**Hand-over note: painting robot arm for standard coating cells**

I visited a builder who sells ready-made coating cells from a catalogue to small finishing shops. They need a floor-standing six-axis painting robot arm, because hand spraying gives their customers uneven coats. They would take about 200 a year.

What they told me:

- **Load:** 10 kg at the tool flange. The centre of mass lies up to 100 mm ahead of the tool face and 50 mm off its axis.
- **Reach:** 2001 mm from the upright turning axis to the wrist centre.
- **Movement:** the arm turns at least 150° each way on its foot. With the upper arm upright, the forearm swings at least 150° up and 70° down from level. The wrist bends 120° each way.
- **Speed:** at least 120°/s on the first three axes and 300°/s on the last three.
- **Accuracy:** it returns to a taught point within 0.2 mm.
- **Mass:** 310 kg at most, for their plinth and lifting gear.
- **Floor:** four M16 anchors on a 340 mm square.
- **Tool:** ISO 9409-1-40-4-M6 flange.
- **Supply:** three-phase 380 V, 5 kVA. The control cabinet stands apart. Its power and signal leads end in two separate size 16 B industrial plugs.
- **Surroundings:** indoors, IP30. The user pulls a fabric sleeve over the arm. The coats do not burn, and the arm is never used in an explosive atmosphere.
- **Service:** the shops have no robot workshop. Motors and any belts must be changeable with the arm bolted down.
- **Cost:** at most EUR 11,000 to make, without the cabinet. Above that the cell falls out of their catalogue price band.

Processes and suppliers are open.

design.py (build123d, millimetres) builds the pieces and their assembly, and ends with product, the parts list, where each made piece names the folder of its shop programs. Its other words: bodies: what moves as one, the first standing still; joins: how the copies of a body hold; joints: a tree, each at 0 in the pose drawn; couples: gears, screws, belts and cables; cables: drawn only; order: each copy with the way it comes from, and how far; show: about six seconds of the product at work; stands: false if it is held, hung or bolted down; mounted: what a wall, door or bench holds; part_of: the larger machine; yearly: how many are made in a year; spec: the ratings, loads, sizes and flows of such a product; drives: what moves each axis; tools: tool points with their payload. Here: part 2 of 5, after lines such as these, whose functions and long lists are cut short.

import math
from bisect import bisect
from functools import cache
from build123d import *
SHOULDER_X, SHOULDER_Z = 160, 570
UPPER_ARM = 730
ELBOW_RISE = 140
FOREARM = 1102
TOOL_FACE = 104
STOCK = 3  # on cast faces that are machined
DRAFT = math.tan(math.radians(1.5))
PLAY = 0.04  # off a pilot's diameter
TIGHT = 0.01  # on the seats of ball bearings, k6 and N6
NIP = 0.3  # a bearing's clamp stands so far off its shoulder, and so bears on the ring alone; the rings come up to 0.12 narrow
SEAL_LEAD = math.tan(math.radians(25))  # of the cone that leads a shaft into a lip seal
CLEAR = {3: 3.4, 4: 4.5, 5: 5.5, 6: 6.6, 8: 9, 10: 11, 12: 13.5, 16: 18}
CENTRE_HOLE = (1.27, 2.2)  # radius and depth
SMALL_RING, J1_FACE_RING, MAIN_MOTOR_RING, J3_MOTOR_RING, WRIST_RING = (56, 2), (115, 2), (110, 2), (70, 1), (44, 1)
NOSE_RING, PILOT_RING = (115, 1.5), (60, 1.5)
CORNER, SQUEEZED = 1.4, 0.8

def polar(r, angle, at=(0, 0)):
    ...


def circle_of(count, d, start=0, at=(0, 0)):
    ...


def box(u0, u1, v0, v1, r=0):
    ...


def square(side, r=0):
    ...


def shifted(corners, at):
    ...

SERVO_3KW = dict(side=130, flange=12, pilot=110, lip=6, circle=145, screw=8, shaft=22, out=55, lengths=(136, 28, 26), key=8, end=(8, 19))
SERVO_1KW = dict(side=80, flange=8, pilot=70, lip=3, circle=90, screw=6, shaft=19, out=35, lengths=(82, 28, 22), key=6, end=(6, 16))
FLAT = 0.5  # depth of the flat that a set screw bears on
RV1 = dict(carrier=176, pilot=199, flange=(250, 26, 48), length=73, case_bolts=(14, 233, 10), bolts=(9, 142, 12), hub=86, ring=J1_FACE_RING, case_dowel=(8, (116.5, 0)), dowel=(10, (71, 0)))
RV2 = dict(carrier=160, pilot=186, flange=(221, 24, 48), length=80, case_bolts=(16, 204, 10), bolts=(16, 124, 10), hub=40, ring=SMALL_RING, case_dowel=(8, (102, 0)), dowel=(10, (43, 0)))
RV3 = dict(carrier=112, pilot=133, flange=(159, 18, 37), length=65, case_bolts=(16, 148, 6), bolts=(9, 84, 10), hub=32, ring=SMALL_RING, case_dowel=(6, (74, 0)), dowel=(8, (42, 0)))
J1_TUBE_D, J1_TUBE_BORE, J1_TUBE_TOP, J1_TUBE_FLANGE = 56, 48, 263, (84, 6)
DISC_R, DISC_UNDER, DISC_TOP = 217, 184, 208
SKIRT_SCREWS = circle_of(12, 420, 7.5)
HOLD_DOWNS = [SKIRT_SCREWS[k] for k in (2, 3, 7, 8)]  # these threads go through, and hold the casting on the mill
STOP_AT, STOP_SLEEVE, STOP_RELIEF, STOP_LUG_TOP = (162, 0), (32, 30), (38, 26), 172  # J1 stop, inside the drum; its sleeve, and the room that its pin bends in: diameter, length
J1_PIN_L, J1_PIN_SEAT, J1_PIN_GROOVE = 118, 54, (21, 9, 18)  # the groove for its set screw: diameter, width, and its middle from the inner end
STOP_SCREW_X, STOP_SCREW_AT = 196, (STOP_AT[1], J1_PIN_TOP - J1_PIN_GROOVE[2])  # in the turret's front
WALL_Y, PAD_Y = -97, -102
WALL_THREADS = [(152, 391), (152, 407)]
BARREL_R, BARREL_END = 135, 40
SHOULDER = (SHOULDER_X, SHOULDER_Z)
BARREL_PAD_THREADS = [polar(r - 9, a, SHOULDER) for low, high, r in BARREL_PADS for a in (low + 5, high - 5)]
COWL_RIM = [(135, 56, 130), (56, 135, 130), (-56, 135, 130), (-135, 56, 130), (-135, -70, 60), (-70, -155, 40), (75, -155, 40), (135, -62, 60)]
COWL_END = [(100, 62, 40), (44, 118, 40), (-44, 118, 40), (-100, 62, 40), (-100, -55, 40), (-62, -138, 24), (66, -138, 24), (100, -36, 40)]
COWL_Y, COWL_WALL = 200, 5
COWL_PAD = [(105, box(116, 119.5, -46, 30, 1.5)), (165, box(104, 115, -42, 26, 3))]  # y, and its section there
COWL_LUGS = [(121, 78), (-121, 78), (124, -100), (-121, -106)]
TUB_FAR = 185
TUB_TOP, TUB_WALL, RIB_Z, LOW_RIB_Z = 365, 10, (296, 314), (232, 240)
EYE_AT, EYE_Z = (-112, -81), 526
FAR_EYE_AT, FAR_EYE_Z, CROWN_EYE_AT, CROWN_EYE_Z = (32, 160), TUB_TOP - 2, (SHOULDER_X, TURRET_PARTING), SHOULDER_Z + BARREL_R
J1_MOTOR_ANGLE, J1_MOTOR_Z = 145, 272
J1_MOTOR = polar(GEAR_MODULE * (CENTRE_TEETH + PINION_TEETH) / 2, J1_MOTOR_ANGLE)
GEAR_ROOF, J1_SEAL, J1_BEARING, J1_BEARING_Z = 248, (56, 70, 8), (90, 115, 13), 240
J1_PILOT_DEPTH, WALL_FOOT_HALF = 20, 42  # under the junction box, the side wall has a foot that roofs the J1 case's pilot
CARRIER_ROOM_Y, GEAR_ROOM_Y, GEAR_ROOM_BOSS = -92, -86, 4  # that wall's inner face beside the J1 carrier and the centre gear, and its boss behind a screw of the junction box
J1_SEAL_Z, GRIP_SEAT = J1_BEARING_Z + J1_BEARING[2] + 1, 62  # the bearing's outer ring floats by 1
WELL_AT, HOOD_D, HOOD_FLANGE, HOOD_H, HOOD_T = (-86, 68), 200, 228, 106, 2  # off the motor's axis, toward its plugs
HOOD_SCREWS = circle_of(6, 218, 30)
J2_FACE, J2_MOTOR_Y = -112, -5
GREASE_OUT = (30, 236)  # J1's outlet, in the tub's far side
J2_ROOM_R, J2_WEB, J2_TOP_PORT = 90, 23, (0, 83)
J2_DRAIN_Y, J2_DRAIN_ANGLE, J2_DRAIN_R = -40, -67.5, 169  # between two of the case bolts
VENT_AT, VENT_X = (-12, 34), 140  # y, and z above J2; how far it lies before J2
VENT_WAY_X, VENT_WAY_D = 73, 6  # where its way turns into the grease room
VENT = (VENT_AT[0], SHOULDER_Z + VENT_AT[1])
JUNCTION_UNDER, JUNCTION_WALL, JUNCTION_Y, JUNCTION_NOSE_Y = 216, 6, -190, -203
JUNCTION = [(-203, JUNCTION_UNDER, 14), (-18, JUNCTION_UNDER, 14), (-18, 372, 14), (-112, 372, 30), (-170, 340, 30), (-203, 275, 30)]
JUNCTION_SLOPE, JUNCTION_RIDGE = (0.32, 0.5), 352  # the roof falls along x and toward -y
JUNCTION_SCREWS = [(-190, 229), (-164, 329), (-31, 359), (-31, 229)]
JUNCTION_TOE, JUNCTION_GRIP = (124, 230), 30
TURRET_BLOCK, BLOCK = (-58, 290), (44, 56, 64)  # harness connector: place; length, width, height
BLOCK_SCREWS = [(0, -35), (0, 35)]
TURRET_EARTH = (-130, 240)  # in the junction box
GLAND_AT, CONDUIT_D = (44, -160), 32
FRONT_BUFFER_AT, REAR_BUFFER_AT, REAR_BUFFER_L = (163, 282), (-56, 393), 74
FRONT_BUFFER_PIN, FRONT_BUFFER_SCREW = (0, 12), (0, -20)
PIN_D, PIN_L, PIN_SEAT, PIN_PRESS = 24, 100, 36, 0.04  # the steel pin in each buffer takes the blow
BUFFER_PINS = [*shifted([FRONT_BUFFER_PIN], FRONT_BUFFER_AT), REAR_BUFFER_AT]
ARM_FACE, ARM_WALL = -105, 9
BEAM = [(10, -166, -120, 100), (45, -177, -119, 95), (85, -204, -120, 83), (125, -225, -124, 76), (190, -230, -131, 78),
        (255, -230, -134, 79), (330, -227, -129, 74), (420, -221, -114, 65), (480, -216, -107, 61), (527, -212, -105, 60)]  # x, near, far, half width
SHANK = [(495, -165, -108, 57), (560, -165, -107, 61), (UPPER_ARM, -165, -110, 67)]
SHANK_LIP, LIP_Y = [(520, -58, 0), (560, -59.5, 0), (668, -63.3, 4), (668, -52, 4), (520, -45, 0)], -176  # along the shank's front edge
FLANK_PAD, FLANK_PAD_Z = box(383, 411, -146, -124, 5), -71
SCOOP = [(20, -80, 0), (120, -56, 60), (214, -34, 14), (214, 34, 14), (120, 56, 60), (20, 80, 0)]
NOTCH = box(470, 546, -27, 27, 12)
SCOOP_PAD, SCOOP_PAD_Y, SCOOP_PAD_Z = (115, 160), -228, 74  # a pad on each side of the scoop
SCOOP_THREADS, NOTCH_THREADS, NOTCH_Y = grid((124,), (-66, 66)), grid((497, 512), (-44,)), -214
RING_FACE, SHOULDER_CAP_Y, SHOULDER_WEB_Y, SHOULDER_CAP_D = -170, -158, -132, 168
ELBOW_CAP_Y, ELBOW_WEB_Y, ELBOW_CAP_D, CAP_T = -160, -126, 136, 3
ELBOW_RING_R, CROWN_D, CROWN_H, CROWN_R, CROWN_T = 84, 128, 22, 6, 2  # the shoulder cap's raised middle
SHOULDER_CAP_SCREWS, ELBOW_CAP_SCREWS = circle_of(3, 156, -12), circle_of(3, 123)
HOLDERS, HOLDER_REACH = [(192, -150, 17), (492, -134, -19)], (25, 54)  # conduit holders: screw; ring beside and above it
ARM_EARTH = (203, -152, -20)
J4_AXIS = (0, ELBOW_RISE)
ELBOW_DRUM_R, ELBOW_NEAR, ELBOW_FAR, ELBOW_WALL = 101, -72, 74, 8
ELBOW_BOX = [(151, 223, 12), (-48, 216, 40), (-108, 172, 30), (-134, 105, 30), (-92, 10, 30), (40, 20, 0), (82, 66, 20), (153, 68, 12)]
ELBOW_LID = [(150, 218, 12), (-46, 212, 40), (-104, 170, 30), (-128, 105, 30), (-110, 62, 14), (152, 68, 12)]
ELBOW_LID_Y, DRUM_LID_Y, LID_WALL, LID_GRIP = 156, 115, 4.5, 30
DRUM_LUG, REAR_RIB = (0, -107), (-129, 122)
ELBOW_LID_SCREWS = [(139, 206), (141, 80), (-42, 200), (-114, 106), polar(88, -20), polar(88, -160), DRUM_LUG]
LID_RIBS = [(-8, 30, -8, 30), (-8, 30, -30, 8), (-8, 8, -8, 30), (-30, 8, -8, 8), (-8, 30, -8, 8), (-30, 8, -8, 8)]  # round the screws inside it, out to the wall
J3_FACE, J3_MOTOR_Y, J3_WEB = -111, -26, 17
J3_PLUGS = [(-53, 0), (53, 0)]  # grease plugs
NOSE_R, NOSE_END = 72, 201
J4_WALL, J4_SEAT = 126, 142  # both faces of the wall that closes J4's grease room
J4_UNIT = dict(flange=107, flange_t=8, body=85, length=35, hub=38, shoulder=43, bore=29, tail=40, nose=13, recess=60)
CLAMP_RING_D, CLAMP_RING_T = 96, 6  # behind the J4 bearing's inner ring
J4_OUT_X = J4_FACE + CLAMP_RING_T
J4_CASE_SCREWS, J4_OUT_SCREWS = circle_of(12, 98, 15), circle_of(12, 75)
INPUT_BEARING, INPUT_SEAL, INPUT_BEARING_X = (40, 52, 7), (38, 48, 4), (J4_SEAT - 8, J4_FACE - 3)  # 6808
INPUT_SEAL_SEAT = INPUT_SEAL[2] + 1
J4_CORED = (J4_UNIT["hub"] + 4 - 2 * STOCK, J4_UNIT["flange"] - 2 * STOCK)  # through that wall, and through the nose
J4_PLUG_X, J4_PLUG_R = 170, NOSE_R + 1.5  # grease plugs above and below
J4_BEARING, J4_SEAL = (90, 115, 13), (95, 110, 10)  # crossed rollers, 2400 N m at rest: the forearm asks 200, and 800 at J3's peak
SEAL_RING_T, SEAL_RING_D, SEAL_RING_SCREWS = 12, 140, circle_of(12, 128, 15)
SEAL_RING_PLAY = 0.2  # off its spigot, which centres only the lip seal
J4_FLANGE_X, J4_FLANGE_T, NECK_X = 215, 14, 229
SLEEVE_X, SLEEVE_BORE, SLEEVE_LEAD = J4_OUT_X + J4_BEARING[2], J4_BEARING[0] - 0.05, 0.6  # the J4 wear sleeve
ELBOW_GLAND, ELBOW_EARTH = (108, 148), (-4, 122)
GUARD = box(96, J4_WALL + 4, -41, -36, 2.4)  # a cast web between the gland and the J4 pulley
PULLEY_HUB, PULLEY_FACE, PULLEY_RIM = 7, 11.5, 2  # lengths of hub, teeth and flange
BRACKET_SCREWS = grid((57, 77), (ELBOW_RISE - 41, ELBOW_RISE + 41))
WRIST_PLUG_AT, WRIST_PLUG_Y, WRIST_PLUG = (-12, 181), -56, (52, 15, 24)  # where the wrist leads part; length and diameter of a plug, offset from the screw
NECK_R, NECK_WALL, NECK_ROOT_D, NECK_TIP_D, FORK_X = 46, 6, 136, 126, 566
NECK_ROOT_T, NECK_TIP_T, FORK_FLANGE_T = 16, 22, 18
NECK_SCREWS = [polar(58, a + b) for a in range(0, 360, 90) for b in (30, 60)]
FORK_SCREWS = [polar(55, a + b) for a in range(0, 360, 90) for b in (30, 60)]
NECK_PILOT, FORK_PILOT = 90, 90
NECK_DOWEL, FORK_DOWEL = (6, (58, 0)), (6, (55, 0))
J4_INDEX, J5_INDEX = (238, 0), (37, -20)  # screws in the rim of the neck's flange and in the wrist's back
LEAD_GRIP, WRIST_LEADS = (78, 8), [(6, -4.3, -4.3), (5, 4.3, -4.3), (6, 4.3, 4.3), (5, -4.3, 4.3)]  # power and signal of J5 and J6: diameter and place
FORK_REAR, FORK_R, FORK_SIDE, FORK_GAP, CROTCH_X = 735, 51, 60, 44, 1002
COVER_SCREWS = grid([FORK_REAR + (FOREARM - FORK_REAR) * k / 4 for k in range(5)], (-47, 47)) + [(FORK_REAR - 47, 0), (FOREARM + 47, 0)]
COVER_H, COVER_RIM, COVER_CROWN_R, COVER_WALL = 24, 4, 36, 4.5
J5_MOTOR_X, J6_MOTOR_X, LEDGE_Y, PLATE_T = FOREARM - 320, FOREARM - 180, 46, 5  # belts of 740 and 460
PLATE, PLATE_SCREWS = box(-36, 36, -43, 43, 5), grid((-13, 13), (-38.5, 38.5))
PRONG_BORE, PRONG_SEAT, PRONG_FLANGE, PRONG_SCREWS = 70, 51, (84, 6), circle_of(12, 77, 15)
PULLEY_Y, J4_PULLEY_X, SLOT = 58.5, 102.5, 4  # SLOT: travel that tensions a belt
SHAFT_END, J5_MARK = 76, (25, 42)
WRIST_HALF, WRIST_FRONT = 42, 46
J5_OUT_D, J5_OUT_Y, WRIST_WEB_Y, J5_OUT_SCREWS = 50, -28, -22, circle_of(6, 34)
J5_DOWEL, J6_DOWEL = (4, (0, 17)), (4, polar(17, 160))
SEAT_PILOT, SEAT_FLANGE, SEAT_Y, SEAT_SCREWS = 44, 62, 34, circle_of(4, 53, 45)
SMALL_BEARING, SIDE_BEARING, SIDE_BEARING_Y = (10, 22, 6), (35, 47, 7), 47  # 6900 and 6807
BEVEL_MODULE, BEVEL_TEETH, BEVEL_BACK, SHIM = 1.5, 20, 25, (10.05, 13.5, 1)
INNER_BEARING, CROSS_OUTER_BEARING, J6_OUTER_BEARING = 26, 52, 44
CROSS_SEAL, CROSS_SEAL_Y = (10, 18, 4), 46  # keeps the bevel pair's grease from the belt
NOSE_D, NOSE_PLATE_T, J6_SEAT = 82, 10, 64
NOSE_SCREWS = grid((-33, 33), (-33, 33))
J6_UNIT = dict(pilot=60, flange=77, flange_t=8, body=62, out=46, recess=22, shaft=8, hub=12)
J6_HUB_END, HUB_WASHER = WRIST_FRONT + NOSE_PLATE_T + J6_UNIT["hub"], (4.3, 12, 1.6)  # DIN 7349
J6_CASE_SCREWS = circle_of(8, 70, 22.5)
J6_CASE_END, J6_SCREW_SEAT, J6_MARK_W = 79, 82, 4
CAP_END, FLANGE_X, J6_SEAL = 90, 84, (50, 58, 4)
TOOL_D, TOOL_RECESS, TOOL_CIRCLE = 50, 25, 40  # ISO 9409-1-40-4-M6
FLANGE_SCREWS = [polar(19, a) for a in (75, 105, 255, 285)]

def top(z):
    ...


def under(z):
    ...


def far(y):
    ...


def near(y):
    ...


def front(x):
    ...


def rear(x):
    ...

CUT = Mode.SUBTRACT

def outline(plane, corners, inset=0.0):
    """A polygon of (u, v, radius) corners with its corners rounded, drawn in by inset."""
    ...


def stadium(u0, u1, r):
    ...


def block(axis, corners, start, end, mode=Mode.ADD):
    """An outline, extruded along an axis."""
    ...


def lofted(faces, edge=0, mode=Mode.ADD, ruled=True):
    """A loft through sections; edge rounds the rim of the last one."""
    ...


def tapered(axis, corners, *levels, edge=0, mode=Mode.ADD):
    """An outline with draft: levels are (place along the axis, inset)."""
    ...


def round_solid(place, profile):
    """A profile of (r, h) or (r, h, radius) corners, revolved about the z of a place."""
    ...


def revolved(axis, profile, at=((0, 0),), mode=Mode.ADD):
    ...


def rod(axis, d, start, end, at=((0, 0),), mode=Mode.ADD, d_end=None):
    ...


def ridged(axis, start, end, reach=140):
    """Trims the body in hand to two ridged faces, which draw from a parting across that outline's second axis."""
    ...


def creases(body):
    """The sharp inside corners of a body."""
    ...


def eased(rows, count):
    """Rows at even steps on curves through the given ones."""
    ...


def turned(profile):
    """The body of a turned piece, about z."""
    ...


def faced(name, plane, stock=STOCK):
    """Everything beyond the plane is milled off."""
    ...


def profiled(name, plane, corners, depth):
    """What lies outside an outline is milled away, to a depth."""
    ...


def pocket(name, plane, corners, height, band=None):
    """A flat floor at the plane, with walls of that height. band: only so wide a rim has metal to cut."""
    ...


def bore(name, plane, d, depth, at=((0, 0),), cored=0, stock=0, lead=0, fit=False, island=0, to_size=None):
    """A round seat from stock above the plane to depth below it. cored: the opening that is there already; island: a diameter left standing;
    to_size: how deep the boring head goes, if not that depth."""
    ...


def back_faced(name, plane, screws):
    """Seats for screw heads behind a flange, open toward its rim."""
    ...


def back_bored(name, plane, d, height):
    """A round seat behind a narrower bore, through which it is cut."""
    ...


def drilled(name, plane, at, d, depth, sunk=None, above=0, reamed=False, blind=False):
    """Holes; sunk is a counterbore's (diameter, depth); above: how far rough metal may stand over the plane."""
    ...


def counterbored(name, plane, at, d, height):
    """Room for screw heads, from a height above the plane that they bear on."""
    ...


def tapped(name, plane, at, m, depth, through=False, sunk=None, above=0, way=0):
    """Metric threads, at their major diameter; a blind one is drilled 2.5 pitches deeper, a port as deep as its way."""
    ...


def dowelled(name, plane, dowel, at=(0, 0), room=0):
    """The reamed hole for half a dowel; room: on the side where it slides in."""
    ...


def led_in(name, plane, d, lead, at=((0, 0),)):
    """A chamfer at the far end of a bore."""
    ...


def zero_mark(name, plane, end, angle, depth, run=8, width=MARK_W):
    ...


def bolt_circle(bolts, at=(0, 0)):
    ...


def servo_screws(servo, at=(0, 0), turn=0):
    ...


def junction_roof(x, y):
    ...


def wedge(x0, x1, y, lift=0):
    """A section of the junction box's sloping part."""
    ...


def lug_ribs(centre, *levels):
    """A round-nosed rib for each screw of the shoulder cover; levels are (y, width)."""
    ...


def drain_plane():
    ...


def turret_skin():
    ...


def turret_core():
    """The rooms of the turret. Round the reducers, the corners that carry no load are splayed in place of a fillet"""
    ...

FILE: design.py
def make_turret():
    barrel, seat = [SHOULDER], J2_FACE + RV2["flange"][2]
    with BuildPart() as turret:
        add(turret_skin())
        add(turret_core(), mode=CUT)
        tapped("J2 top port", far(J2_MOTOR_Y + STOCK), shifted([J2_TOP_PORT], SHOULDER), 10, 12, way=J2_WEB + STOCK + 3)
        # J1 side
        bore("rim", under(DISC_UNDER), 2 * DISC_R + 40, DISC_TOP + 3 - DISC_UNDER, stock=STOCK, island=2 * DISC_R)
        bore("skirt seat", under(DISC_UNDER), 2 * DISC_R + 8, 0, stock=STOCK, island=2 * DISC_R - 44)
        bore("J1 case seat", under(DISC_UNDER), 278, 0, cored=193, stock=STOCK)
        bore("J1 case pilot", under(DISC_UNDER), RV1["pilot"], J1_PILOT_DEPTH, cored=-2 * CARRIER_ROOM_Y, lead=1, fit=True)
        bore("gear bearing boss", under(J1_BEARING_Z + 1), 138, 0, cored=109, stock=STOCK)
        bore("gear bearing seat", under(J1_BEARING_Z + 1), J1_BEARING[1], J1_BEARING[2], cored=52, lead=1, fit=True)
        bore("tube seal seat", under(J1_SEAL_Z), J1_SEAL[1], J1_SEAL[2], cored=52, lead=0.8, fit=True)
        bore("tube way", under(J1_SEAL_Z + J1_SEAL[2]), J1_TUBE_D + 2, 3, cored=52)
        back_bored("grip seat", top(J1_MOTOR_Z - LEAD_GRIP[1]), GRIP_SEAT, LEAD_GRIP[1] + STOCK + 1)
        dowelled("J1 case dowel hole", under(DISC_UNDER), RV1["case_dowel"])
        zero_mark("J1 zero mark", under(DISC_UNDER), (DISC_R - 1, 0), 0, 16)
        tapped("J1 case threads", under(DISC_UNDER), bolt_circle(RV1["case_bolts"]), 10, 21)
        bore("stop pin room", under(DISC_UNDER), *STOP_RELIEF, [STOP_AT])
        drilled("stop pin seat", under(DISC_UNDER + STOP_RELIEF[1]), [STOP_AT], PIN_D, J1_PIN_SEAT, reamed=True, blind=True)
        tapped("stop screw thread", front(STOP_SCREW_X), [STOP_SCREW_AT], 8, STOP_SCREW_X - STOP_AT[0] - PIN_D / 2 + 1, through=True)
        tapped("skirt threads", under(DISC_UNDER), [p for p in SKIRT_SCREWS if p not in HOLD_DOWNS], 8, 12)
        tapped("skirt threads", under(DISC_UNDER), HOLD_DOWNS, 8, DISC_TOP - DISC_UNDER, through=True)
        bore("J1 motor seat", top(J1_MOTOR_Z), 170, 0, [J1_MOTOR], cored=104, stock=STOCK)
        bore("J1 motor pilot", top(J1_MOTOR_Z), SERVO_3KW["pilot"], 8, [J1_MOTOR], cored=104, lead=CORNER * MAIN_MOTOR_RING[1], fit=True)
        tapped("J1 motor threads", top(J1_MOTOR_Z), servo_screws(SERVO_3KW, J1_MOTOR, J1_MOTOR_ANGLE), 8, 15)
        tapped("J1 grease outlet", far(TUB_FAR), [GREASE_OUT], 10, 12, way=TUB_FAR - 94)
        tapped("hood threads", top(TUB_TOP), shifted(HOOD_SCREWS, WELL_AT), 5, 16)
        for name, place, z in (("near", EYE_AT, EYE_Z), ("far", FAR_EYE_AT, FAR_EYE_Z), ("crown", CROWN_EYE_AT, CROWN_EYE_Z)):
            tapped(name + " eye thread", top(z), [place], 8, 15, sunk=(22, 0), above=4)
        # J2 side
        bore("J2 case seat", near(PAD_Y), RV2["flange"][0] + 3, seat - PAD_Y, barrel, cored=180, lead=1, fit=True)
        bore("J2 case pilot", near(seat), RV2["pilot"], 26, barrel, cored=180, lead=1, fit=True)
        tapped("J2 case threads", near(seat), bolt_circle(RV2["case_bolts"], SHOULDER), 10, 19)
        dowelled("J2 case dowel hole", near(seat), RV2["case_dowel"], SHOULDER)
        bore("J2 motor pilot", near(J2_MOTOR_Y - J2_WEB), SERVO_3KW["pilot"], J2_WEB + STOCK + 0.5, barrel, cored=104, stock=1, fit=True)
        zero_mark("J2 zero mark", near(PAD_Y), polar(BARREL_R - 1, 0, SHOULDER), 0, 14)
        tapped("barrel pad threads", near(WALL_Y), BARREL_PAD_THREADS, 6, 10)
        tapped("wall threads", near(WALL_Y), WALL_THREADS, 5, 7)
        drilled("vent way", near(J2_MOTOR_Y - J2_WEB), [(SHOULDER_X + VENT_WAY_X, VENT[1])], VENT_WAY_D, VENT[0] - J2_MOTOR_Y + J2_WEB, above=1, blind=True)
        pocket("junction seat", near(PAD_Y), [(-216, 213, 11), (150, 213, 11), (150, 335, 11), (-5, 385, 11), (-216, 385, 11)], STOCK)
        tapped("junction threads", near(PAD_Y), [*JUNCTION_SCREWS, JUNCTION_TOE], 6, 12)
        tapped("connector threads", near(PAD_Y), [*shifted(BLOCK_SCREWS, TURRET_BLOCK), TURRET_EARTH], 5, 10)
        pocket("buffer seat", near(WALL_Y), shifted(box(-2, 22, -38, 38, 6.5), FRONT_BUFFER_AT), WALL_Y - PAD_Y)
        tapped("buffer threads", near(WALL_Y), shifted([FRONT_BUFFER_SCREW], FRONT_BUFFER_AT), 8, 13, through=True)
        drilled("buffer pin seats", near(WALL_Y), BUFFER_PINS, PIN_D, PIN_SEAT, reamed=True, blind=True)
        pocket("cover seat", far(BARREL_END), shifted([(152, 152, 60), (-152, 152, 60), (-152, -125, 11), (-70, -166, 11), (80, -166, 11), (152, -125, 11)], SHOULDER), STOCK, band=75)
        pocket("J2 motor seat", far(J2_MOTOR_Y), shifted(square(SERVO_3KW["side"] + 6, 20), SHOULDER), STOCK, band=26)
        led_in("J2 motor ring seat", far(J2_MOTOR_Y), SERVO_3KW["pilot"], CORNER * MAIN_MOTOR_RING[1], barrel)
        tapped("J2 motor threads", far(J2_MOTOR_Y), servo_screws(SERVO_3KW, SHOULDER), 8, 15)
        tapped("cover threads", far(BARREL_END), shifted(COWL_LUGS, SHOULDER), 6, 14)
        tapped("vent port", front(SHOULDER_X + VENT_X), [VENT], 10, 15, way=VENT_X - VENT_WAY_X + 4)
        tapped("J2 drain port", drain_plane(), [(0, 0)], 10, 14, above=1, way=J2_DRAIN_R - J2_ROOM_R + 4)
    return turret.part


@cache
def cowl_skin():
    rim = BARREL_END - STOCK
    with BuildPart() as skin:
        lofted([outline(far(rim), COWL_RIM), outline(far(COWL_Y), COWL_END)], edge=12)
        lug_ribs((0, 0), (rim, 22), (BARREL_END + 15, 21))
        for x in (-35, 35):  # the two bosses on its crown
            tapered("y", box(x - 8, x + 8, 115, 148, 7), (rim, 0), (BARREL_END + 22, 1), edge=3)
        fillet(creases(skin.solid()), 2.5)
        lofted([outline(far(y), section) for y, section in COWL_PAD], edge=2)
    return skin.part


@cache
def cowl_core():
    rim = BARREL_END - STOCK
    with BuildPart() as core:
        lofted([outline(far(rim - 1), COWL_RIM, COWL_WALL), outline(far(COWL_Y - COWL_WALL), COWL_END, COWL_WALL)], edge=8)
        tapered("y", COWL_RIM, (rim - 0.5, COWL_WALL + 1), (rim - 35, COWL_WALL + 4))
    return core.part


def make_shoulder_cover():
    with BuildPart() as cover:
        add(cowl_skin())
        add(cowl_core(), mode=CUT)
        faced("joint face", near(BARREL_END))
        drilled("screw holes", far(BARREL_END + 13), COWL_LUGS, CLEAR[6], 13, sunk=(13, 0), above=2)
    return cover.part


def gland_plane():
    x, y = GLAND_AT
    return Plane((x, y, junction_roof(x, y)), (1, 0, -JUNCTION_SLOPE[0]), (JUNCTION_SLOPE[0], -JUNCTION_SLOPE[1], 1))


def junction_shape(start, inset):
    edge = 6 - inset / 2
    tapered("y", JUNCTION, (start, inset), (JUNCTION_Y + inset, inset + 3), edge=edge)
    lofted([outline(far(y), wedge(-45 + lean, 96 - 5 * lean, y, lean), inset * 1.1) for y, lean in ((start, 0), (JUNCTION_NOSE_Y + inset, 4))], edge)
    lofted([outline(far(y), wedge(40, 138 - lean, y, lean), inset * 1.1 + 1) for y, lean in ((start, 0), (-162 + inset, 2))], edge)


@cache
def junction_skin():
    with BuildPart() as skin:
        junction_shape(PAD_Y + STOCK, 0)
        add(round_solid(gland_plane().location, [(0, -2), (27, -2), (23.5, 1.6), (0, 1.6)]))
    return skin.part


@cache
def junction_core():
    rim = PAD_Y + STOCK
    with BuildPart() as core:
        junction_shape(rim + 1, JUNCTION_WALL)
        rod("y", 21, rim + 2, JUNCTION_NOSE_Y, [*JUNCTION_SCREWS, JUNCTION_TOE], CUT, d_end=25)
        tapered("y", box(-150, 60, 240, 320, 10), (rim + 0.5, 0), (rim + 35, 3))
    return core.part


def make_junction_box():
    with BuildPart() as junction:
        add(junction_skin())
        add(junction_core(), mode=CUT)
        faced("joint face", far(PAD_Y))
        drilled("screw holes", far(PAD_Y), [*JUNCTION_SCREWS, JUNCTION_TOE], CLEAR[6], JUNCTION_GRIP)
        counterbored("screw seats", near(PAD_Y - JUNCTION_GRIP), [*JUNCTION_SCREWS, JUNCTION_TOE], 11, 72)
        tapped("gland thread", gland_plane(), [(0, 0)], 32, 8, through=True, sunk=(48, 0), above=3)
    return junction.part


# ================================================================ upper arm
def beam_section(x, y0, y1, half, wall=0):
    """Across the arm: both broad faces are crowned, for the draft."""
    lean, r = half * DRAFT, 6 if not wall else wall + 5
    return outline(front(x), [(y0, 0, 500), (y0 + lean, half, r), (y1 - lean, half, r), (y1, 0, 500), (y1 - lean, -half, r), (y0 + lean, -half, r)], wall)


@cache
def arm_skin():
    face = ARM_FACE + STOCK
    with BuildPart() as shoulder:
        revolved("y", [(0, face + 4), (BARREL_R, face + 4), (BARREL_R, -116, 4), (126, -121, 5), (124, -146, 10), (113, -152, 6), (108, RING_FACE - 2, 6), (0, RING_FACE - 2)])
        ridged("x", RING_FACE - 1, face + 2)
    with BuildPart() as elbow:
        revolved("y", [(0, face + 4), (ELBOW_RING_R, face + 4), (ELBOW_RING_R, -112, 3), (73, -120, 8), (71, -168), (0, -168)], [(UPPER_ARM, 0)])
        ridged("x", ELBOW_CAP_Y - 5.5, face + 2)
    with BuildPart() as skin:
        lofted([beam_section(*row) for row in eased(BEAM, 16)], ruled=False)
        ridged("y", 0, BEAM[-1][0] - 0.2)
        lofted([beam_section(*row) for row in SHANK])
        add([shoulder.part, elbow.part])
        block("y", SHANK_LIP, SHANK[0][1] + 12, LIP_Y)
        tapered("z", FLANK_PAD, (FLANK_PAD_Z + 9, 0), (FLANK_PAD_Z, 1), edge=1.5)
        for z in (-SCOOP_PAD_Z, SCOOP_PAD_Z):
            tapered("z", box(*SCOOP_PAD, SCOOP_PAD_Y - 1, SCOOP_PAD_Y + 22, 3), (z / 2, 0), (z, 1), edge=1.5)
    return skin.part


@cache
def arm_core():
    """The hollow beam with its two mouths, the bolt rooms of both hubs, and the prints."""
    rows = [r for r in eased(BEAM, 16) if r[0] > 100]
    rows[-1][0] -= ARM_WALL
    with BuildPart() as core:
        lofted([beam_section(*row, ARM_WALL) for row in rows], ruled=False)
        lofted([beam_section(*row, ARM_WALL) for row in (SHANK[0], SHANK[1], (660, -165, -110, 64))])
        block("y", SCOOP, -262, SHOULDER_CAP_Y - STOCK)
        block("y", [(96, -56, 8), (122, -52, 60), (210, -32, 12), (210, 32, 12), (122, 52, 60), (96, 56, 8)], SHOULDER_CAP_Y - 2 * STOCK, -146)
        block("y", NOTCH, -250, -150)
        for x, y, z in [*HOLDERS, ARM_EARTH]:  # bosses stay
            rod("y", 24, y, -105, [(x, z)], CUT, d_end=30)
        web = SHOULDER_WEB_Y - STOCK
        revolved("y", [(0, -262), (86, -262), (87, SHOULDER_CAP_Y - STOCK), (69, SHOULDER_CAP_Y - STOCK), (69, -149), (102, -149, 6), (106, web + 4, 6), (84, web + 4), (78, web), (0, web)])
        web = ELBOW_WEB_Y - STOCK
        revolved("y", [(0, -200), (54, -200), (55, web, 2), (0, web)], [(UPPER_ARM, 0)])
        for x, seat, d in ((0, J2_FACE, RV2["carrier"]), (UPPER_ARM, J3_FACE, RV3["carrier"])):
            revolved("y", [(0, -75), (d / 2 - 4, -75), (d / 2 - STOCK, seat + STOCK), (22, seat + STOCK), (19, seat - 6), (0, seat - 6)], [(x, 0)])
    return core.part


def make_upper_arm():
    hubs = [(0, 0), (UPPER_ARM, 0)]
    with BuildPart() as arm:
        add(arm_skin())
        add(arm_core(), mode=CUT)
        tapped("shoulder grease port", near(SHOULDER_WEB_Y - STOCK), hubs[:1], 10, 17, through=True)
        tapped("elbow grease port", near(ELBOW_WEB_Y - STOCK), hubs[1:], 10, 12, through=True)
        bore("shoulder face", far(ARM_FACE), 2 * BARREL_R + 4, 0, hubs[:1], stock=2 * STOCK, island=RV2["carrier"] - 12)
        bore("elbow face", far(ARM_FACE), 172, 0, hubs[1:], stock=2 * STOCK, island=RV3["carrier"] - 12)
        for name, hub, seat, unit in (("J2", hubs[0], J2_FACE, RV2), ("J3", hubs[1], J3_FACE, RV3)):
            bore(name + " carrier pilot", far(ARM_FACE), unit["carrier"], ARM_FACE - seat, [hub], cored=36, lead=1, fit=True)
            drilled(name + " bolt holes", far(seat), bolt_circle(unit["bolts"], hub), CLEAR[10], 24)
            dowelled(name + " dowel hole", far(seat), unit["dowel"], hub, room=1)
        zero_mark("J2 zero mark", far(ARM_FACE), polar(BARREL_R - 1, -90), -90, 14)
        zero_mark("J3 zero mark", far(ARM_FACE), polar(ELBOW_RING_R - 1, 0, hubs[1]), 0, 14)
        bore("shoulder cap seat", near(SHOULDER_CAP_Y), SHOULDER_CAP_D + 3, 0, hubs[:1], cored=136, stock=STOCK)
        bore("cap ledge", near(SHOULDER_CAP_Y), 144, 10, hubs[:1], cored=136)
        bore("shoulder bolt seat", near(SHOULDER_WEB_Y), 143, 0, hubs[:1], stock=STOCK, island=80)
        bore("elbow cap seat", near(ELBOW_CAP_Y), ELBOW_CAP_D + 12, 0, hubs[1:], cored=108, stock=7)
        bore("elbow bolt seat", near(ELBOW_WEB_Y), 104, 0, hubs[1:], stock=STOCK, island=50)
        tapped("shoulder cap threads", near(SHOULDER_CAP_Y), SHOULDER_CAP_SCREWS, 4, 10, through=True)
        tapped("elbow cap threads", near(ELBOW_CAP_Y), shifted(ELBOW_CAP_SCREWS, hubs[1]), 4, 9)
        for x, y, z in HOLDERS:
            tapped("holder threads", near(y), [(x, z)], 6, 10)
        tapped("earth thread", near(ARM_EARTH[1]), [ARM_EARTH[::2]], 5, 9)
        tapped("pad threads", near(SCOOP_PAD_Y), SCOOP_THREADS, 6, 8, above=1)
        tapped("notch threads", near(NOTCH_Y), NOTCH_THREADS, 4, ARM_WALL + 3, through=True)
    return arm.part


# ================================================================ elbow
@cache
def elbow_skin():
    end, r = ELBOW_FAR + STOCK, ELBOW_DRUM_R
    with BuildPart() as skin:
        tapered("y", ELBOW_BOX, (end, 2), (0, 0), (ELBOW_NEAR, 2), edge=7)
        revolved("y", [(0, end), (r - 2, end), (r, 0), (r - 2.7, PAD_Y, 5), (0, PAD_Y)])
        revolved("x", [(0, 130), (NOSE_R - 0.5, 130), (NOSE_R - 0.5, 154, 1), (NOSE_R + 1.5, 158, 2), (NOSE_R + 1.5, 181, 2), (NOSE_R - 1, 185, 2), (NOSE_R - 1, NOSE_END + 6), (0, NOSE_END + 6)], [J4_AXIS])
        block("z", [(NOSE_END + 4.5, 0, 0), (NOSE_END + 2.5, 75, 0), (220, 75, 0), (220, -75, 0), (NOSE_END + 2.5, -75, 0)], 0, 230, CUT)
        rod("y", 56, ELBOW_NEAR + 4, ELBOW_NEAR - 5, [ELBOW_GLAND], d_end=52)
        fillet([e for e in creases(skin.solid()) if (e @ 0.5).X < ELBOW_DRUM_R and (e @ 0.5).Z < ELBOW_DRUM_R], 5)
        tapered("y", shifted(box(-11, 11, -11, 14, 10), DRUM_LUG), (0, -1), (end, 1.2))
        tapered("y", shifted(box(-10, 10, -10, 10, 9), REAR_RIB), (0, 0), (ELBOW_NEAR + 8, 1.8), edge=3)
    return skin.part


@cache
def elbow_core():
    """The rooms of the J3 reducer, the J3 motor and the J4 drive, with their prints."""
    seat, roof, (neck, room) = J3_FACE + RV3["flange"][2], ELBOW_FAR - ELBOW_WALL, (d / 2 for d in J4_CORED)
    with BuildPart() as core:
        tapered("y", ELBOW_BOX, (roof, ELBOW_WALL + 2), (0, ELBOW_WALL), (ELBOW_NEAR + ELBOW_WALL, ELBOW_WALL + 2))
        rod("y", 2 * (ELBOW_DRUM_R - ELBOW_WALL - 1), J3_MOTOR_Y + STOCK, roof)
        rod("y", 2 * ELBOW_DRUM_R - 6, -110, J3_MOTOR_Y + STOCK, mode=CUT)
        rod("x", 136, J4_WALL, 160, [J4_AXIS], CUT)
        block("x", box(-66, 40, 60, 230), J4_WALL, 160, CUT)  # joins that wall to those beside it
        block("z", GUARD, 60, 230, CUT)
        block("y", shifted(box(-11, 11, -30, 11, 6), WRIST_PLUG_AT), ELBOW_NEAR, WRIST_PLUG_Y, CUT)
        rod("y", 20, ELBOW_NEAR, WRIST_PLUG_Y, [ELBOW_EARTH], CUT)
        rod("y", 20, roof - 12, roof + 1, ELBOW_LID_SCREWS + BRACKET_SCREWS, CUT)
        revolved("y", [(0, PAD_Y - 30), (77, PAD_Y - 30), (78, seat - STOCK, 3), (63.5, seat - STOCK), (63.5, seat + 19), (84, seat + 19, 5), (84, J3_MOTOR_Y - J3_WEB, 5),
                       (32, J3_MOTOR_Y - J3_WEB), (32, 0), (78, 0), (78, ELBOW_FAR + STOCK), (77, ELBOW_FAR + 35), (0, ELBOW_FAR + 35)])
        revolved("x", [(0, 110), (neck, 110), (neck, J4_SEAT + STOCK), (room, J4_SEAT + STOCK), (room, NOSE_END + 40), (0, NOSE_END + 42)], [J4_AXIS])
        block("y", box(98, J4_WALL, ELBOW_RISE - 36, ELBOW_RISE + 36, 8), 40, ELBOW_FAR + 30)
        block("y", [(-88, 100, 10), (18, 100, 10), (18, 198, 10), (-22, 198, 10), (-88, 158, 20)], 40, ELBOW_FAR + 30)
    return core.part


J4_PORTS = top(ELBOW_RISE + J4_PLUG_R), under(ELBOW_RISE - J4_PLUG_R)


def make_elbow_housing():
    seat, shoulder, (neck, room) = J3_FACE + RV3["flange"][2], INPUT_BEARING_X[0], J4_CORED
    with BuildPart() as elbow:
        add(elbow_skin())
        add(elbow_core(), mode=CUT)
        tapped("grease ports", far(J3_MOTOR_Y + STOCK), J3_PLUGS, 8, J3_WEB + STOCK, through=True)
        faced("cover face", far(ELBOW_FAR))
        pocket("J3 motor seat", far(J3_MOTOR_Y), square(SERVO_1KW["side"] + 6, 8.5), STOCK)
        bore("J3 motor pilot", near(J3_MOTOR_Y - J3_WEB), SERVO_1KW["pilot"], J3_WEB + STOCK + 0.5, cored=64, stock=1, fit=True)
        led_in("J3 motor ring seat", far(J3_MOTOR_Y), SERVO_1KW["pilot"], CORNER * J3_MOTOR_RING[1])
        tapped("J3 motor threads", far(J3_MOTOR_Y), servo_screws(SERVO_1KW), 6, 10)
        tapped("connector and earth threads", far(WRIST_PLUG_Y), [WRIST_PLUG_AT, ELBOW_EARTH], 5, 9)
        tapped("cover and bracket threads", far(ELBOW_FAR), ELBOW_LID_SCREWS + BRACKET_SCREWS, 5, 12)
        bore("J3 case seat", near(PAD_Y), RV3["flange"][0] + 3, seat - PAD_Y, cored=127, lead=1)
        bore("J3 case pilot", near(seat), RV3["pilot"], 20, cored=127, lead=1, fit=True)
        tapped("J3 case threads", near(seat), bolt_circle(RV3["case_bolts"]), 6, 13)
        dowelled("J3 case dowel hole", near(seat), RV3["case_dowel"])
        zero_mark("J3 zero mark", near(PAD_Y), polar(ELBOW_RING_R, 90), -90, 8)
        bore("gland seat", near(ELBOW_NEAR - STOCK), 58, 0, [ELBOW_GLAND], stock=2.5)
        tapped("gland thread", near(ELBOW_NEAR - STOCK), [ELBOW_GLAND], 32, ELBOW_WALL + STOCK + 4, through=True)
        zero_mark("J4 zero mark", near(-NOSE_R - 2), (NOSE_END - 22, ELBOW_RISE), 0, 8, run=32)
        faced("nose face", front(NOSE_END), STOCK + 2)
        bore("bearing seat", front(NOSE_END), J4_BEARING[1], NOSE_END - J4_OUT_X, [J4_AXIS], cored=room, lead=CORNER * NOSE_RING[1] - NIP, fit=True)
        bore("J4 case seat", front(J4_OUT_X), J4_UNIT["flange"], J4_OUT_X - J4_SEAT, [J4_AXIS], cored=neck, lead=0.5, fit=True)
        bore("input bearing seat", front(J4_SEAT), INPUT_BEARING[1], J4_SEAT - shoulder, [J4_AXIS], cored=neck, lead=0.5, fit=True)
        bore("input seal seat", front(shoulder), INPUT_SEAL[1], INPUT_SEAL_SEAT, [J4_AXIS], cored=neck, lead=0.5, fit=True)
        bore("input way", front(shoulder - INPUT_SEAL_SEAT), neck + 2 * STOCK, shoulder - INPUT_SEAL_SEAT - J4_WALL + 1.5, [J4_AXIS], cored=neck)
        tapped("J4 case threads", front(J4_SEAT), shifted(J4_CASE_SCREWS, J4_AXIS), 4, 10)
        for plane in J4_PORTS:
            tapped("J4 grease ports", plane, [(J4_PLUG_X, 0)], 8, 14, way=J4_PLUG_R - J4_UNIT["flange"] / 2 + 1)
        tapped("seal ring threads", front(NOSE_END), shifted(SEAL_RING_SCREWS, J4_AXIS), 4, 10.5)
    return elbow.part


def elbow_lid_shape(start, wall):
    r = ELBOW_DRUM_R - 2 - wall
    tapered("y", ELBOW_LID, (start, wall), (ELBOW_LID_Y - wall, wall + 2.5), edge=8 - wall)
    revolved("y", [(0, start), (r, start), (r - 1.5, DRUM_LID_Y - wall, 12 - wall), (0, DRUM_LID_Y - wall)])

@cache
def elbow_lid_skin():
    with BuildPart() as skin:
        elbow_lid_shape(ELBOW_FAR - STOCK, 0)
        fillet(creases(skin.solid()), 4)
        tapered("y", shifted(box(-10, 10, -10, 13, 9), DRUM_LUG), (ELBOW_FAR - STOCK, 0), (ELBOW_FAR + LID_GRIP + 2, 1))
    return skin.part


@cache
def elbow_lid_core():
    rim = ELBOW_FAR - STOCK
    with BuildPart() as core:
        elbow_lid_shape(rim - 1, LID_WALL)
        for p, rib in zip(ELBOW_LID_SCREWS, LID_RIBS):
            tapered("y", shifted(box(*rib, 7), p), (rim - 2, 0), (ELBOW_LID_Y, -1.5), mode=CUT)
        tapered("y", box(-62, 62, -45, 185, 10), (rim - 0.5, 0), (rim - 35, 3))
    return core.part


def make_elbow_cover():
    with BuildPart() as cover:
        add(elbow_lid_skin())
        add(elbow_lid_core(), mode=CUT)
        faced("joint face", near(ELBOW_FAR))
        drilled("screw holes", near(ELBOW_FAR), ELBOW_LID_SCREWS, CLEAR[5], LID_GRIP)
        counterbored("screw seats", far(ELBOW_FAR + LID_GRIP), ELBOW_LID_SCREWS, 10, ELBOW_LID_Y - ELBOW_FAR - LID_GRIP)
    return cover.part


# ================================================================ forearm
def gussets(x0, r0, x1, r1, width):
    """Four ribs that run from a flange down to the tube."""
    for axis in "yz":
        lofted([outline(front(x), [(*((w, h) if axis == "y" else (h, w)), 3) for w, h in
                                   ((-width / 2, -r), (width / 2, -r), (width / 2 + 2, 0), (width / 2, r), (-width / 2, r), (-width / 2 - 2, 0))]) for x, r in ((x0, r0), (x1, r1))])


@cache
def neck_skin():
    root, tip = NECK_X + NECK_ROOT_T, FORK_X - NECK_TIP_T
    with BuildPart() as skin:
        revolved("x", [(0, NECK_X - 6), (NECK_ROOT_D / 2, NECK_X - 6), (NECK_ROOT_D / 2, root + 1.6, 1.5), (NECK_R + 1, root + 3, 3), (NECK_R, 300), (NECK_R, tip - 12, 20),
                       (NECK_R + 7, tip, 4), (NECK_TIP_D / 2, tip + 2, 3), (NECK_TIP_D / 2, FORK_X + 6), (0, FORK_X + 6)])
        ridged("y", NECK_X - 4.5, FORK_X + 4.5)
        gussets(root - 4, NECK_ROOT_D / 2 - 3, 345, NECK_R - 2.5, 20)
        gussets(tip + 6, NECK_TIP_D / 2 - 3, tip - 26, NECK_R - 2.5, 20)
        fillet(creases(skin.solid()), 2.5)
    return skin.part


@cache
def neck_core():
    with BuildPart() as core:
        rod("x", 2 * (NECK_R - NECK_WALL - 1), NECK_X - 50, FORK_X + 50)
    return core.part


def make_forearm_neck():
    with BuildPart() as neck:
        add(neck_skin())
        add(neck_core(), mode=CUT)
        faced("root face", rear(NECK_X), STOCK + 2)
        bore("root pilot", rear(NECK_X), NECK_PILOT, 5, cored=78, lead=0.8, fit=True)
        drilled("root screw holes", rear(NECK_X), NECK_SCREWS, CLEAR[6], NECK_ROOT_T + 3)
        dowelled("root dowel hole", rear(NECK_X), NECK_DOWEL, room=1)
        faced("tip face", front(FORK_X), STOCK + 2)
        bore("tip pilot", front(FORK_X), FORK_PILOT, 5, cored=78, lead=0.8, fit=True)
        tapped("tip threads", front(FORK_X), FORK_SCREWS, 6, 14)
        dowelled("tip dowel hole", front(FORK_X), FORK_DOWEL)
        back_faced("screw seats", front(NECK_X + NECK_ROOT_T), NECK_SCREWS)
        tapped("index thread", near(-NECK_ROOT_D / 2), [J4_INDEX], 8, 10)
    return neck.part


@cache
def fork_skin():
    flange, side = FORK_X + FORK_FLANGE_T, FORK_SIDE + STOCK
    with BuildPart() as skin:
        revolved("x", [(0, FORK_X - 10), (NECK_TIP_D / 2, FORK_X - 10), (NECK_TIP_D / 2, flange + 1.6, 1.5), (NECK_R, flange + 3, 3), (NECK_R - 1.5, FORK_REAR - 10), (0, FORK_REAR - 10)])
        block("z", [(FORK_X - 8.5, 0, 0), (FORK_X - 6.5, 75, 0), (500, 75, 0), (500, -75, 0), (FORK_X - 6.5, -75, 0)], -70, 70, CUT)
        tapered("y", stadium(FORK_REAR, FOREARM, FORK_R), (-side, 0), (0, -side * DRAFT), (side, 0))
        gussets(flange - 4, NECK_TIP_D / 2 - 3, FORK_REAR - 40, NECK_R - 1, 20)
    return skin.part


@cache
def fork_core():
    """The motor room, the windows of both sides, the gap between the prongs and the prints."""
    with BuildPart() as core:
        rod("x", 2 * (NECK_R - NECK_WALL - 3), FORK_X - 50, FORK_REAR)
        block("y", [(FORK_REAR - 45, -45, 45), (CROTCH_X - 8, -45, 6), (CROTCH_X - 8, 45, 6), (FORK_REAR - 45, 45, 45)], -34, 34)
        block("y", [(FORK_REAR - 35, -33, 33), (CROTCH_X - 14, -33, 14), (CROTCH_X - 14, 33, 14), (FORK_REAR - 35, 33, 33)], -90, 90)
        for y in (-1, 1):
            block("y", [(FORK_REAR - 41, -41, 41), (J6_MOTOR_X + 41, -41, 8), (J6_MOTOR_X + 41, 41, 8), (FORK_REAR - 41, 41, 41)], y * (LEDGE_Y + STOCK), y * 85)
            block("y", box(J6_MOTOR_X + 30, FOREARM - 24, -36, 36, 10), y * (PRONG_SEAT + STOCK), y * 84)
            rod("y", PRONG_FLANGE[0] - 2 * STOCK, y * (PRONG_SEAT + STOCK), y * 84, [(FOREARM, 0)])
        block("z", box(CROTCH_X, FOREARM + 90, -FORK_GAP, FORK_GAP, 22), -80, 80)
        rod("y", PRONG_BORE - 2 * STOCK, -85, 85, [(FOREARM, 0)])
    return core.part


def make_forearm_fork():
    wrist = (FOREARM, 0)
    with BuildPart() as fork:
        add(fork_skin())
        add(fork_core(), mode=CUT)
        for side, y, motor in ((near, -1, J5_MOTOR_X), (far, 1, J6_MOTOR_X)):
            faced("cover face", side(y * FORK_SIDE))
            pocket("motor plate seat", side(y * LEDGE_Y), box(J5_MOTOR_X - 44, J6_MOTOR_X + 44, -43.5, 43.5, 5.5), FORK_SIDE - LEDGE_Y, band=14)
            bore("flange seat", side(y * FORK_SIDE), PRONG_FLANGE[0] + 0.5, FORK_SIDE - PRONG_SEAT, [wrist], cored=PRONG_BORE - 2 * STOCK)
            bore("prong bore", side(y * PRONG_SEAT), PRONG_BORE, PRONG_SEAT - FORK_GAP + 1, [wrist], cored=PRONG_BORE - 2 * STOCK, lead=0.5, fit=True,
                 to_size=(2 * PRONG_SEAT + 1) * (y > 0))  # both are finished in line, from the far side
            tapped("flange threads", side(y * PRONG_SEAT), shifted(PRONG_SCREWS, wrist), 3, PRONG_SEAT - FORK_GAP, through=True)
            tapped("motor plate threads", side(y * LEDGE_Y), shifted(PLATE_SCREWS, (motor, 0)), 4, LEDGE_Y - 34, through=True)
            tapped("cover threads", side(y * FORK_SIDE), COVER_SCREWS, 3, 7)
        zero_mark("J5 zero mark", far(FORK_SIDE), shifted([J5_MARK], wrist)[0], 90, FORK_SIDE - FORK_GAP + 1, run=12)
        faced("spigot end", rear(FORK_X - 4), STOCK + 2)
        bore("spigot", rear(FORK_X - 4), NECK_TIP_D + 10, 4, fit=True, island=FORK_PILOT - PLAY)
        bore("lead grip seat", rear(FORK_X - 4), LEAD_GRIP[0], LEAD_GRIP[1] + 1, cored=72, lead=1)
        drilled("flange screw holes", rear(FORK_X), FORK_SCREWS, CLEAR[6], FORK_FLANGE_T + 3)
        dowelled("dowel hole", rear(FORK_X), FORK_DOWEL, room=1)
        back_faced("screw seats", front(FORK_X + FORK_FLANGE_T), FORK_SCREWS)
    return fork.part


COVER = stadium(FORK_REAR, FOREARM, FORK_R)


@cache
def side_cover_skin():
    with BuildPart() as skin:
        tapered("z", COVER, (-2, -0.2), (COVER_RIM + 1.5, 0.1))
        tapered("z", COVER, (COVER_RIM - 1, 6.6), (COVER_H, FORK_R - COVER_CROWN_R), edge=6)
    return skin.part


@cache
def side_cover_core():
    with BuildPart() as core:
        tapered("z", COVER, (-2, 8.8), (COVER_H - COVER_WALL, FORK_R - COVER_CROWN_R + 2.6), edge=3)
        for x in (FORK_REAR + 20, FOREARM - 20):
            tapered("z", stadium(x - 20, x + 20, 38), (-1.5, 0), (-22, 2))
    return core.part


def make_side_cover():
    with BuildPart() as cover:
        add(side_cover_skin())
        add(side_cover_core(), mode=CUT)
        faced("joint face", under(0), 2)
        drilled("screw holes", under(0), COVER_SCREWS, CLEAR[3], COVER_RIM + 2)
        counterbored("screw seats", top(COVER_RIM), COVER_SCREWS, 9, 5)
    return cover.part


# ================================================================ wrist
def make_wrist_body():
    h = WRIST_HALF
    with BuildPart() as body:
        block("y", box(-h - 2, WRIST_FRONT + 2, -h - 2, h + 2), -h - 2, h + 2)
        faced("bearing side", far(h), 2)
        profiled("outline", far(h), [(WRIST_FRONT, -h, 3), (WRIST_FRONT, h, 3), (-h, h, h), (-h, -h, h)], 2 * h + 0.5)
        bore("seat flange room", far(h), SEAT_FLANGE + 0.5, h - SEAT_Y)
        bore("gear room", far(SEAT_Y), SEAT_PILOT, SEAT_Y - WRIST_WEB_Y, lead=CORNER * WRIST_RING[1], fit=True)
        tapped("seat threads", far(SEAT_Y), SEAT_SCREWS, 3, 7)
        zero_mark("J5 zero mark", far(h), J5_MARK, 90, 14)
        faced("reducer side", near(-h), 7)
        bore("reducer room", near(-h), PRONG_BORE + 2, 8)
        bore("J5 output pilot", near(8 - h), J5_OUT_D, J5_OUT_Y + h - 8, lead=0.5, fit=True)
        drilled("J5 screw holes", near(J5_OUT_Y), J5_OUT_SCREWS, CLEAR[5], WRIST_WEB_Y - J5_OUT_Y)
        drilled("J5 dowel hole", near(J5_OUT_Y), [J5_DOWEL[1]], J5_DOWEL[0], WRIST_WEB_Y - J5_OUT_Y + 1, reamed=True)
        bore("nose pilot", front(WRIST_FRONT), SEAT_PILOT, WRIST_FRONT - INNER_BEARING + 1, lead=CORNER * WRIST_RING[1], fit=True)
        bore("bevel way", front(INNER_BEARING - 1), 36, 14)
        tapped("nose threads", front(WRIST_FRONT), NOSE_SCREWS, 5, 12)
        for plane in (under(-h), rear(-h)):  # grease in and out
            tapped("grease ports", plane, [(0, 0)], 6, 8, way=h - SEAT_PILOT / 2 + 1)
        tapped("index thread", top(h), [J5_INDEX], 4, 8)
    return body.part


def make_wrist_nose():
    """Carries the J6 shaft and reducer; z is the wrist's x."""
    r, plate, d, w = SEAT_PILOT / 2 - PLAY / 2, WRIST_FRONT + NOSE_PLATE_T, SMALL_BEARING[1] - TIGHT, SMALL_BEARING[2]
    inner, outer, pilot = INNER_BEARING, J6_OUTER_BEARING, J6_UNIT["pilot"] / 2
    with BuildPart() as nose:
        turned([(d / 2, inner, 0.4), (r, inner, 0.8), (r, WRIST_FRONT), (57, WRIST_FRONT), (57, plate), (NOSE_D / 2, plate), (NOSE_D / 2, J6_SEAT, 0.4), (pilot, J6_SEAT, CORNER * PILOT_RING[1]),
                (pilot, plate - 1), (d / 2, plate - 1, 0.5), (d / 2, outer), (9, outer), (9, inner + w), (d / 2, inner + w)])
        profiled("square flange", top(plate), square(2 * WRIST_HALF, 9), NOSE_PLATE_T + 0.5)
        drilled("flange screw holes", top(plate), NOSE_SCREWS, CLEAR[5], NOSE_PLATE_T)
        tapped("J6 case threads", top(J6_SEAT), J6_CASE_SCREWS, 3, 11)
    return nose.part


def make_wrist_cap():
    r, seat = NOSE_D / 2, J6_SEAT + J6_UNIT["flange_t"]
    flange, body, seal = J6_UNIT["flange"] / 2 + 0.05, J6_UNIT["body"] / 2 + 0.5, CAP_END - J6_SEAL[2] - 0.5
    with BuildPart() as cap:
        turned([(flange, J6_SEAT + 0.5, 0.4), (r, J6_SEAT + 0.5, 0.4), (r, 80), (35, CAP_END), (J6_SEAL[1] / 2, CAP_END, 0.4), (J6_SEAL[1] / 2, seal),
                (26, seal), (26, J6_CASE_END + 1), (body, J6_CASE_END + 1), (body, seat, 0.4), (flange, seat)])
        drilled("screw holes", top(CAP_END), J6_CASE_SCREWS, CLEAR[3], CAP_END - seat, sunk=(6, CAP_END - J6_SCREW_SEAT))
        zero_mark("J6 zero mark", top(CAP_END), polar(33, 90), 90, 3, run=10, width=J6_MARK_W)
    return cap.part


def make_tool_flange():
    """ISO 9409-1-40-4-M6: spigot 50 h8, recess 25 H7, four M6 and two 6 H7 on a 40 circle."""
    r, pilot = TOOL_D / 2, J6_UNIT["recess"] / 2 - PLAY / 2
    with BuildPart() as flange:
        turned([(0, FLANGE_X - 3), (pilot, FLANGE_X - 3, 0.5), (pilot, FLANGE_X), (r, FLANGE_X, 1), (r, TOOL_FACE, 0.5), (TOOL_RECESS / 2, TOOL_FACE, 1), (TOOL_RECESS / 2, TOOL_FACE - 6), (0, TOOL_FACE - 6)])
        tapped("tool threads", top(TOOL_FACE), circle_of(4, TOOL_CIRCLE, 45), 6, 13)
        drilled("pin holes", top(TOOL_FACE), circle_of(2, TOOL_CIRCLE), 6, 10, reamed=True, blind=True)
        drilled("screw holes", top(TOOL_FACE), FLANGE_SCREWS, CLEAR[4], TOOL_FACE - FLANGE_X, sunk=(7.5, 7))
        zero_mark("J6 zero mark", top(TOOL_FACE), polar(r, 90), 90, 8, width=J6_MARK_W)
        dowelled("dowel hole", under(FLANGE_X), J6_DOWEL)
    return flange.part


def make_bearing_seat():
    """The wrist's far trunnion, with the cross shaft's bearings inside."""
    r, journal, d, w = SEAT_PILOT / 2 - PLAY / 2, (SIDE_BEARING[0] + TIGHT) / 2, SMALL_BEARING[1] - TIGHT, SMALL_BEARING[2]
    inner, outer = INNER_BEARING, CROSS_OUTER_BEARING
    with BuildPart() as seat:
        turned([(d / 2, inner, 0.4), (r, inner, 0.8), (r, SEAT_Y), (SEAT_FLANGE / 2, SEAT_Y, 0.4), (SEAT_FLANGE / 2, WRIST_HALF, 0.4), (journal + 1.5, WRIST_HALF), (journal + 1.5, SIDE_BEARING_Y),
                (journal, SIDE_BEARING_Y), (journal, outer + w, 0.8), (d / 2, outer + w, 0.4), (d / 2, outer), (CROSS_SEAL[1] / 2, outer, 0.5), (CROSS_SEAL[1] / 2, CROSS_SEAL_Y),
                (8, CROSS_SEAL_Y), (8, inner + w), (d / 2, inner + w)])
        drilled("screw holes", top(WRIST_HALF), SEAT_SCREWS, CLEAR[3], WRIST_HALF - SEAT_Y, sunk=(6, 3.5))
    return seat.part


def make_bearing_sleeve():
    """Holds the wrist's side bearing in the far prong. The J5 reducer locates the wrist, so this outer ring slides, with 1 to spare."""
    r, d, end, lip = PRONG_BORE / 2 - PLAY / 2, SIDE_BEARING[1] + TIGHT, PRONG_SEAT + PRONG_FLANGE[1], SIDE_BEARING_Y + SIDE_BEARING[2] + 1
    with BuildPart() as sleeve:
        turned([(d / 2, FORK_GAP + 0.5, 0.6), (r, FORK_GAP + 0.5, 0.6), (r, PRONG_SEAT), (PRONG_FLANGE[0] / 2, PRONG_SEAT, 0.4), (PRONG_FLANGE[0] / 2, end, 0.4), (21, end, 0.4), (21, lip), (d / 2, lip)])
        drilled("screw holes", top(end), PRONG_SCREWS, CLEAR[3], PRONG_FLANGE[1])
    return sleeve.part


def shaft_flat(r, start, end):
    pocket("flat", front(r - FLAT), box(-8, 8, start, end, 2.5), 1)


def make_cross_shaft():
    """On the J5 axis, from the J6 belt to the bevel pair."""
    r, end = (SMALL_BEARING[0] + TIGHT) / 2, SHAFT_END
    with BuildPart() as shaft:
        turned([(0, 12), (r, 12, 0.5), (r, end, 0.5), (CENTRE_HOLE[0], end), (0, end - CENTRE_HOLE[1])])
        shaft_flat(SMALL_BEARING[0] / 2, BEVEL_BACK - 7, BEVEL_BACK - 1)
        shaft_flat(SMALL_BEARING[0] / 2, PULLEY_Y + 0.5, PULLEY_Y + PULLEY_HUB - 0.5)
    return shaft.part


def make_j6_shaft():
    """From the bevel pair to the wave generator. It ends 0.5 inside that hub, which the end screw clamps against its collar: 3 N m by friction, of 0.7 asked."""
    r, collar, end, tip = (SMALL_BEARING[0] + TIGHT) / 2, J6_OUTER_BEARING + SMALL_BEARING[2], WRIST_FRONT + NOSE_PLATE_T, J6_UNIT["shaft"] / 2 - 0.01
    with BuildPart() as shaft:
        turned([(0, 12 + CENTRE_HOLE[1]), (CENTRE_HOLE[0], 12), (r, 12, 0.5), (r, collar), (SHIM[1] / 2, collar), (SHIM[1] / 2, end), (tip, end), (tip, J6_HUB_END - 0.5, 0.3), (0, J6_HUB_END - 0.5)])
        shaft_flat(SMALL_BEARING[0] / 2, BEVEL_BACK - 7, BEVEL_BACK - 1)
        shaft_flat(J6_UNIT["shaft"] / 2, end + 2, J6_HUB_END + 4)
        tapped("end thread", top(J6_HUB_END - 0.5), [(0, 0)], 4, 9.5)
    return shaft.part


# ================================================================ J4 output
def make_seal_ring():
    """Closes the elbow's nose and holds the lip seal. Its spigot clamps the J4 bearing's outer ring, opposite the ledge, with 48 kN; J3's peak asks 29.
    Its flange stands clear of the nose, and is of steel so that it stays so."""
    r, spigot = SEAL_RING_D / 2, J4_OUT_X + J4_BEARING[2] - NOSE_END
    pilot, hole, seat = (J4_BEARING[1] - SEAL_RING_PLAY) / 2, J4_UNIT["flange"] / 2, SEAL_RING_T - J4_SEAL[2]
    with BuildPart() as ring:
        turned([(hole, spigot, 0.4), (pilot, spigot, 0.5), (pilot, NIP), (r, NIP, 0.8), (r, SEAL_RING_T, 1), (J4_SEAL[1] / 2, SEAL_RING_T, 0.6), (J4_SEAL[1] / 2, seat), (hole, seat)])
        drilled("screw holes", top(SEAL_RING_T), SEAL_RING_SCREWS, CLEAR[4], SEAL_RING_T, sunk=(8, 5))
        zero_mark("J4 zero mark", top(SEAL_RING_T), polar(NECK_ROOT_D / 2, 180), 180, SEAL_RING_T + 0.5)
    return ring.part


def make_j4_clamp_ring():
    """The output screws draw it against the J4 bearing's inner ring, clear of the J4 flange."""
    r, hole = CLAMP_RING_D / 2, J4_UNIT["recess"] / 2
    with BuildPart() as ring:
        turned([(hole, 0, CORNER * PILOT_RING[1]), (r, 0, 0.4), (r, CLAMP_RING_T, 0.4), (hole, CLAMP_RING_T, 0.4)])
        drilled("screw holes", top(CLAMP_RING_T), J4_OUT_SCREWS, CLEAR[4], CLAMP_RING_T)
    return ring.part


def make_j4_wear_sleeve():
    """The hardened track of the J4 lip seal, and the shoulder of the bearing's inner ring. It is shrunk on the J4 flange."""
    r, hole = J4_SEAL[0] / 2, SLEEVE_BORE / 2
    with BuildPart() as sleeve:
        turned([(hole, SLEEVE_X, 0.3), (r - SLEEVE_LEAD, SLEEVE_X), (r, SLEEVE_X + SLEEVE_LEAD / SEAL_LEAD), (r, J4_FLANGE_X), (hole, J4_FLANGE_X, 0.4)])
    return sleeve.part
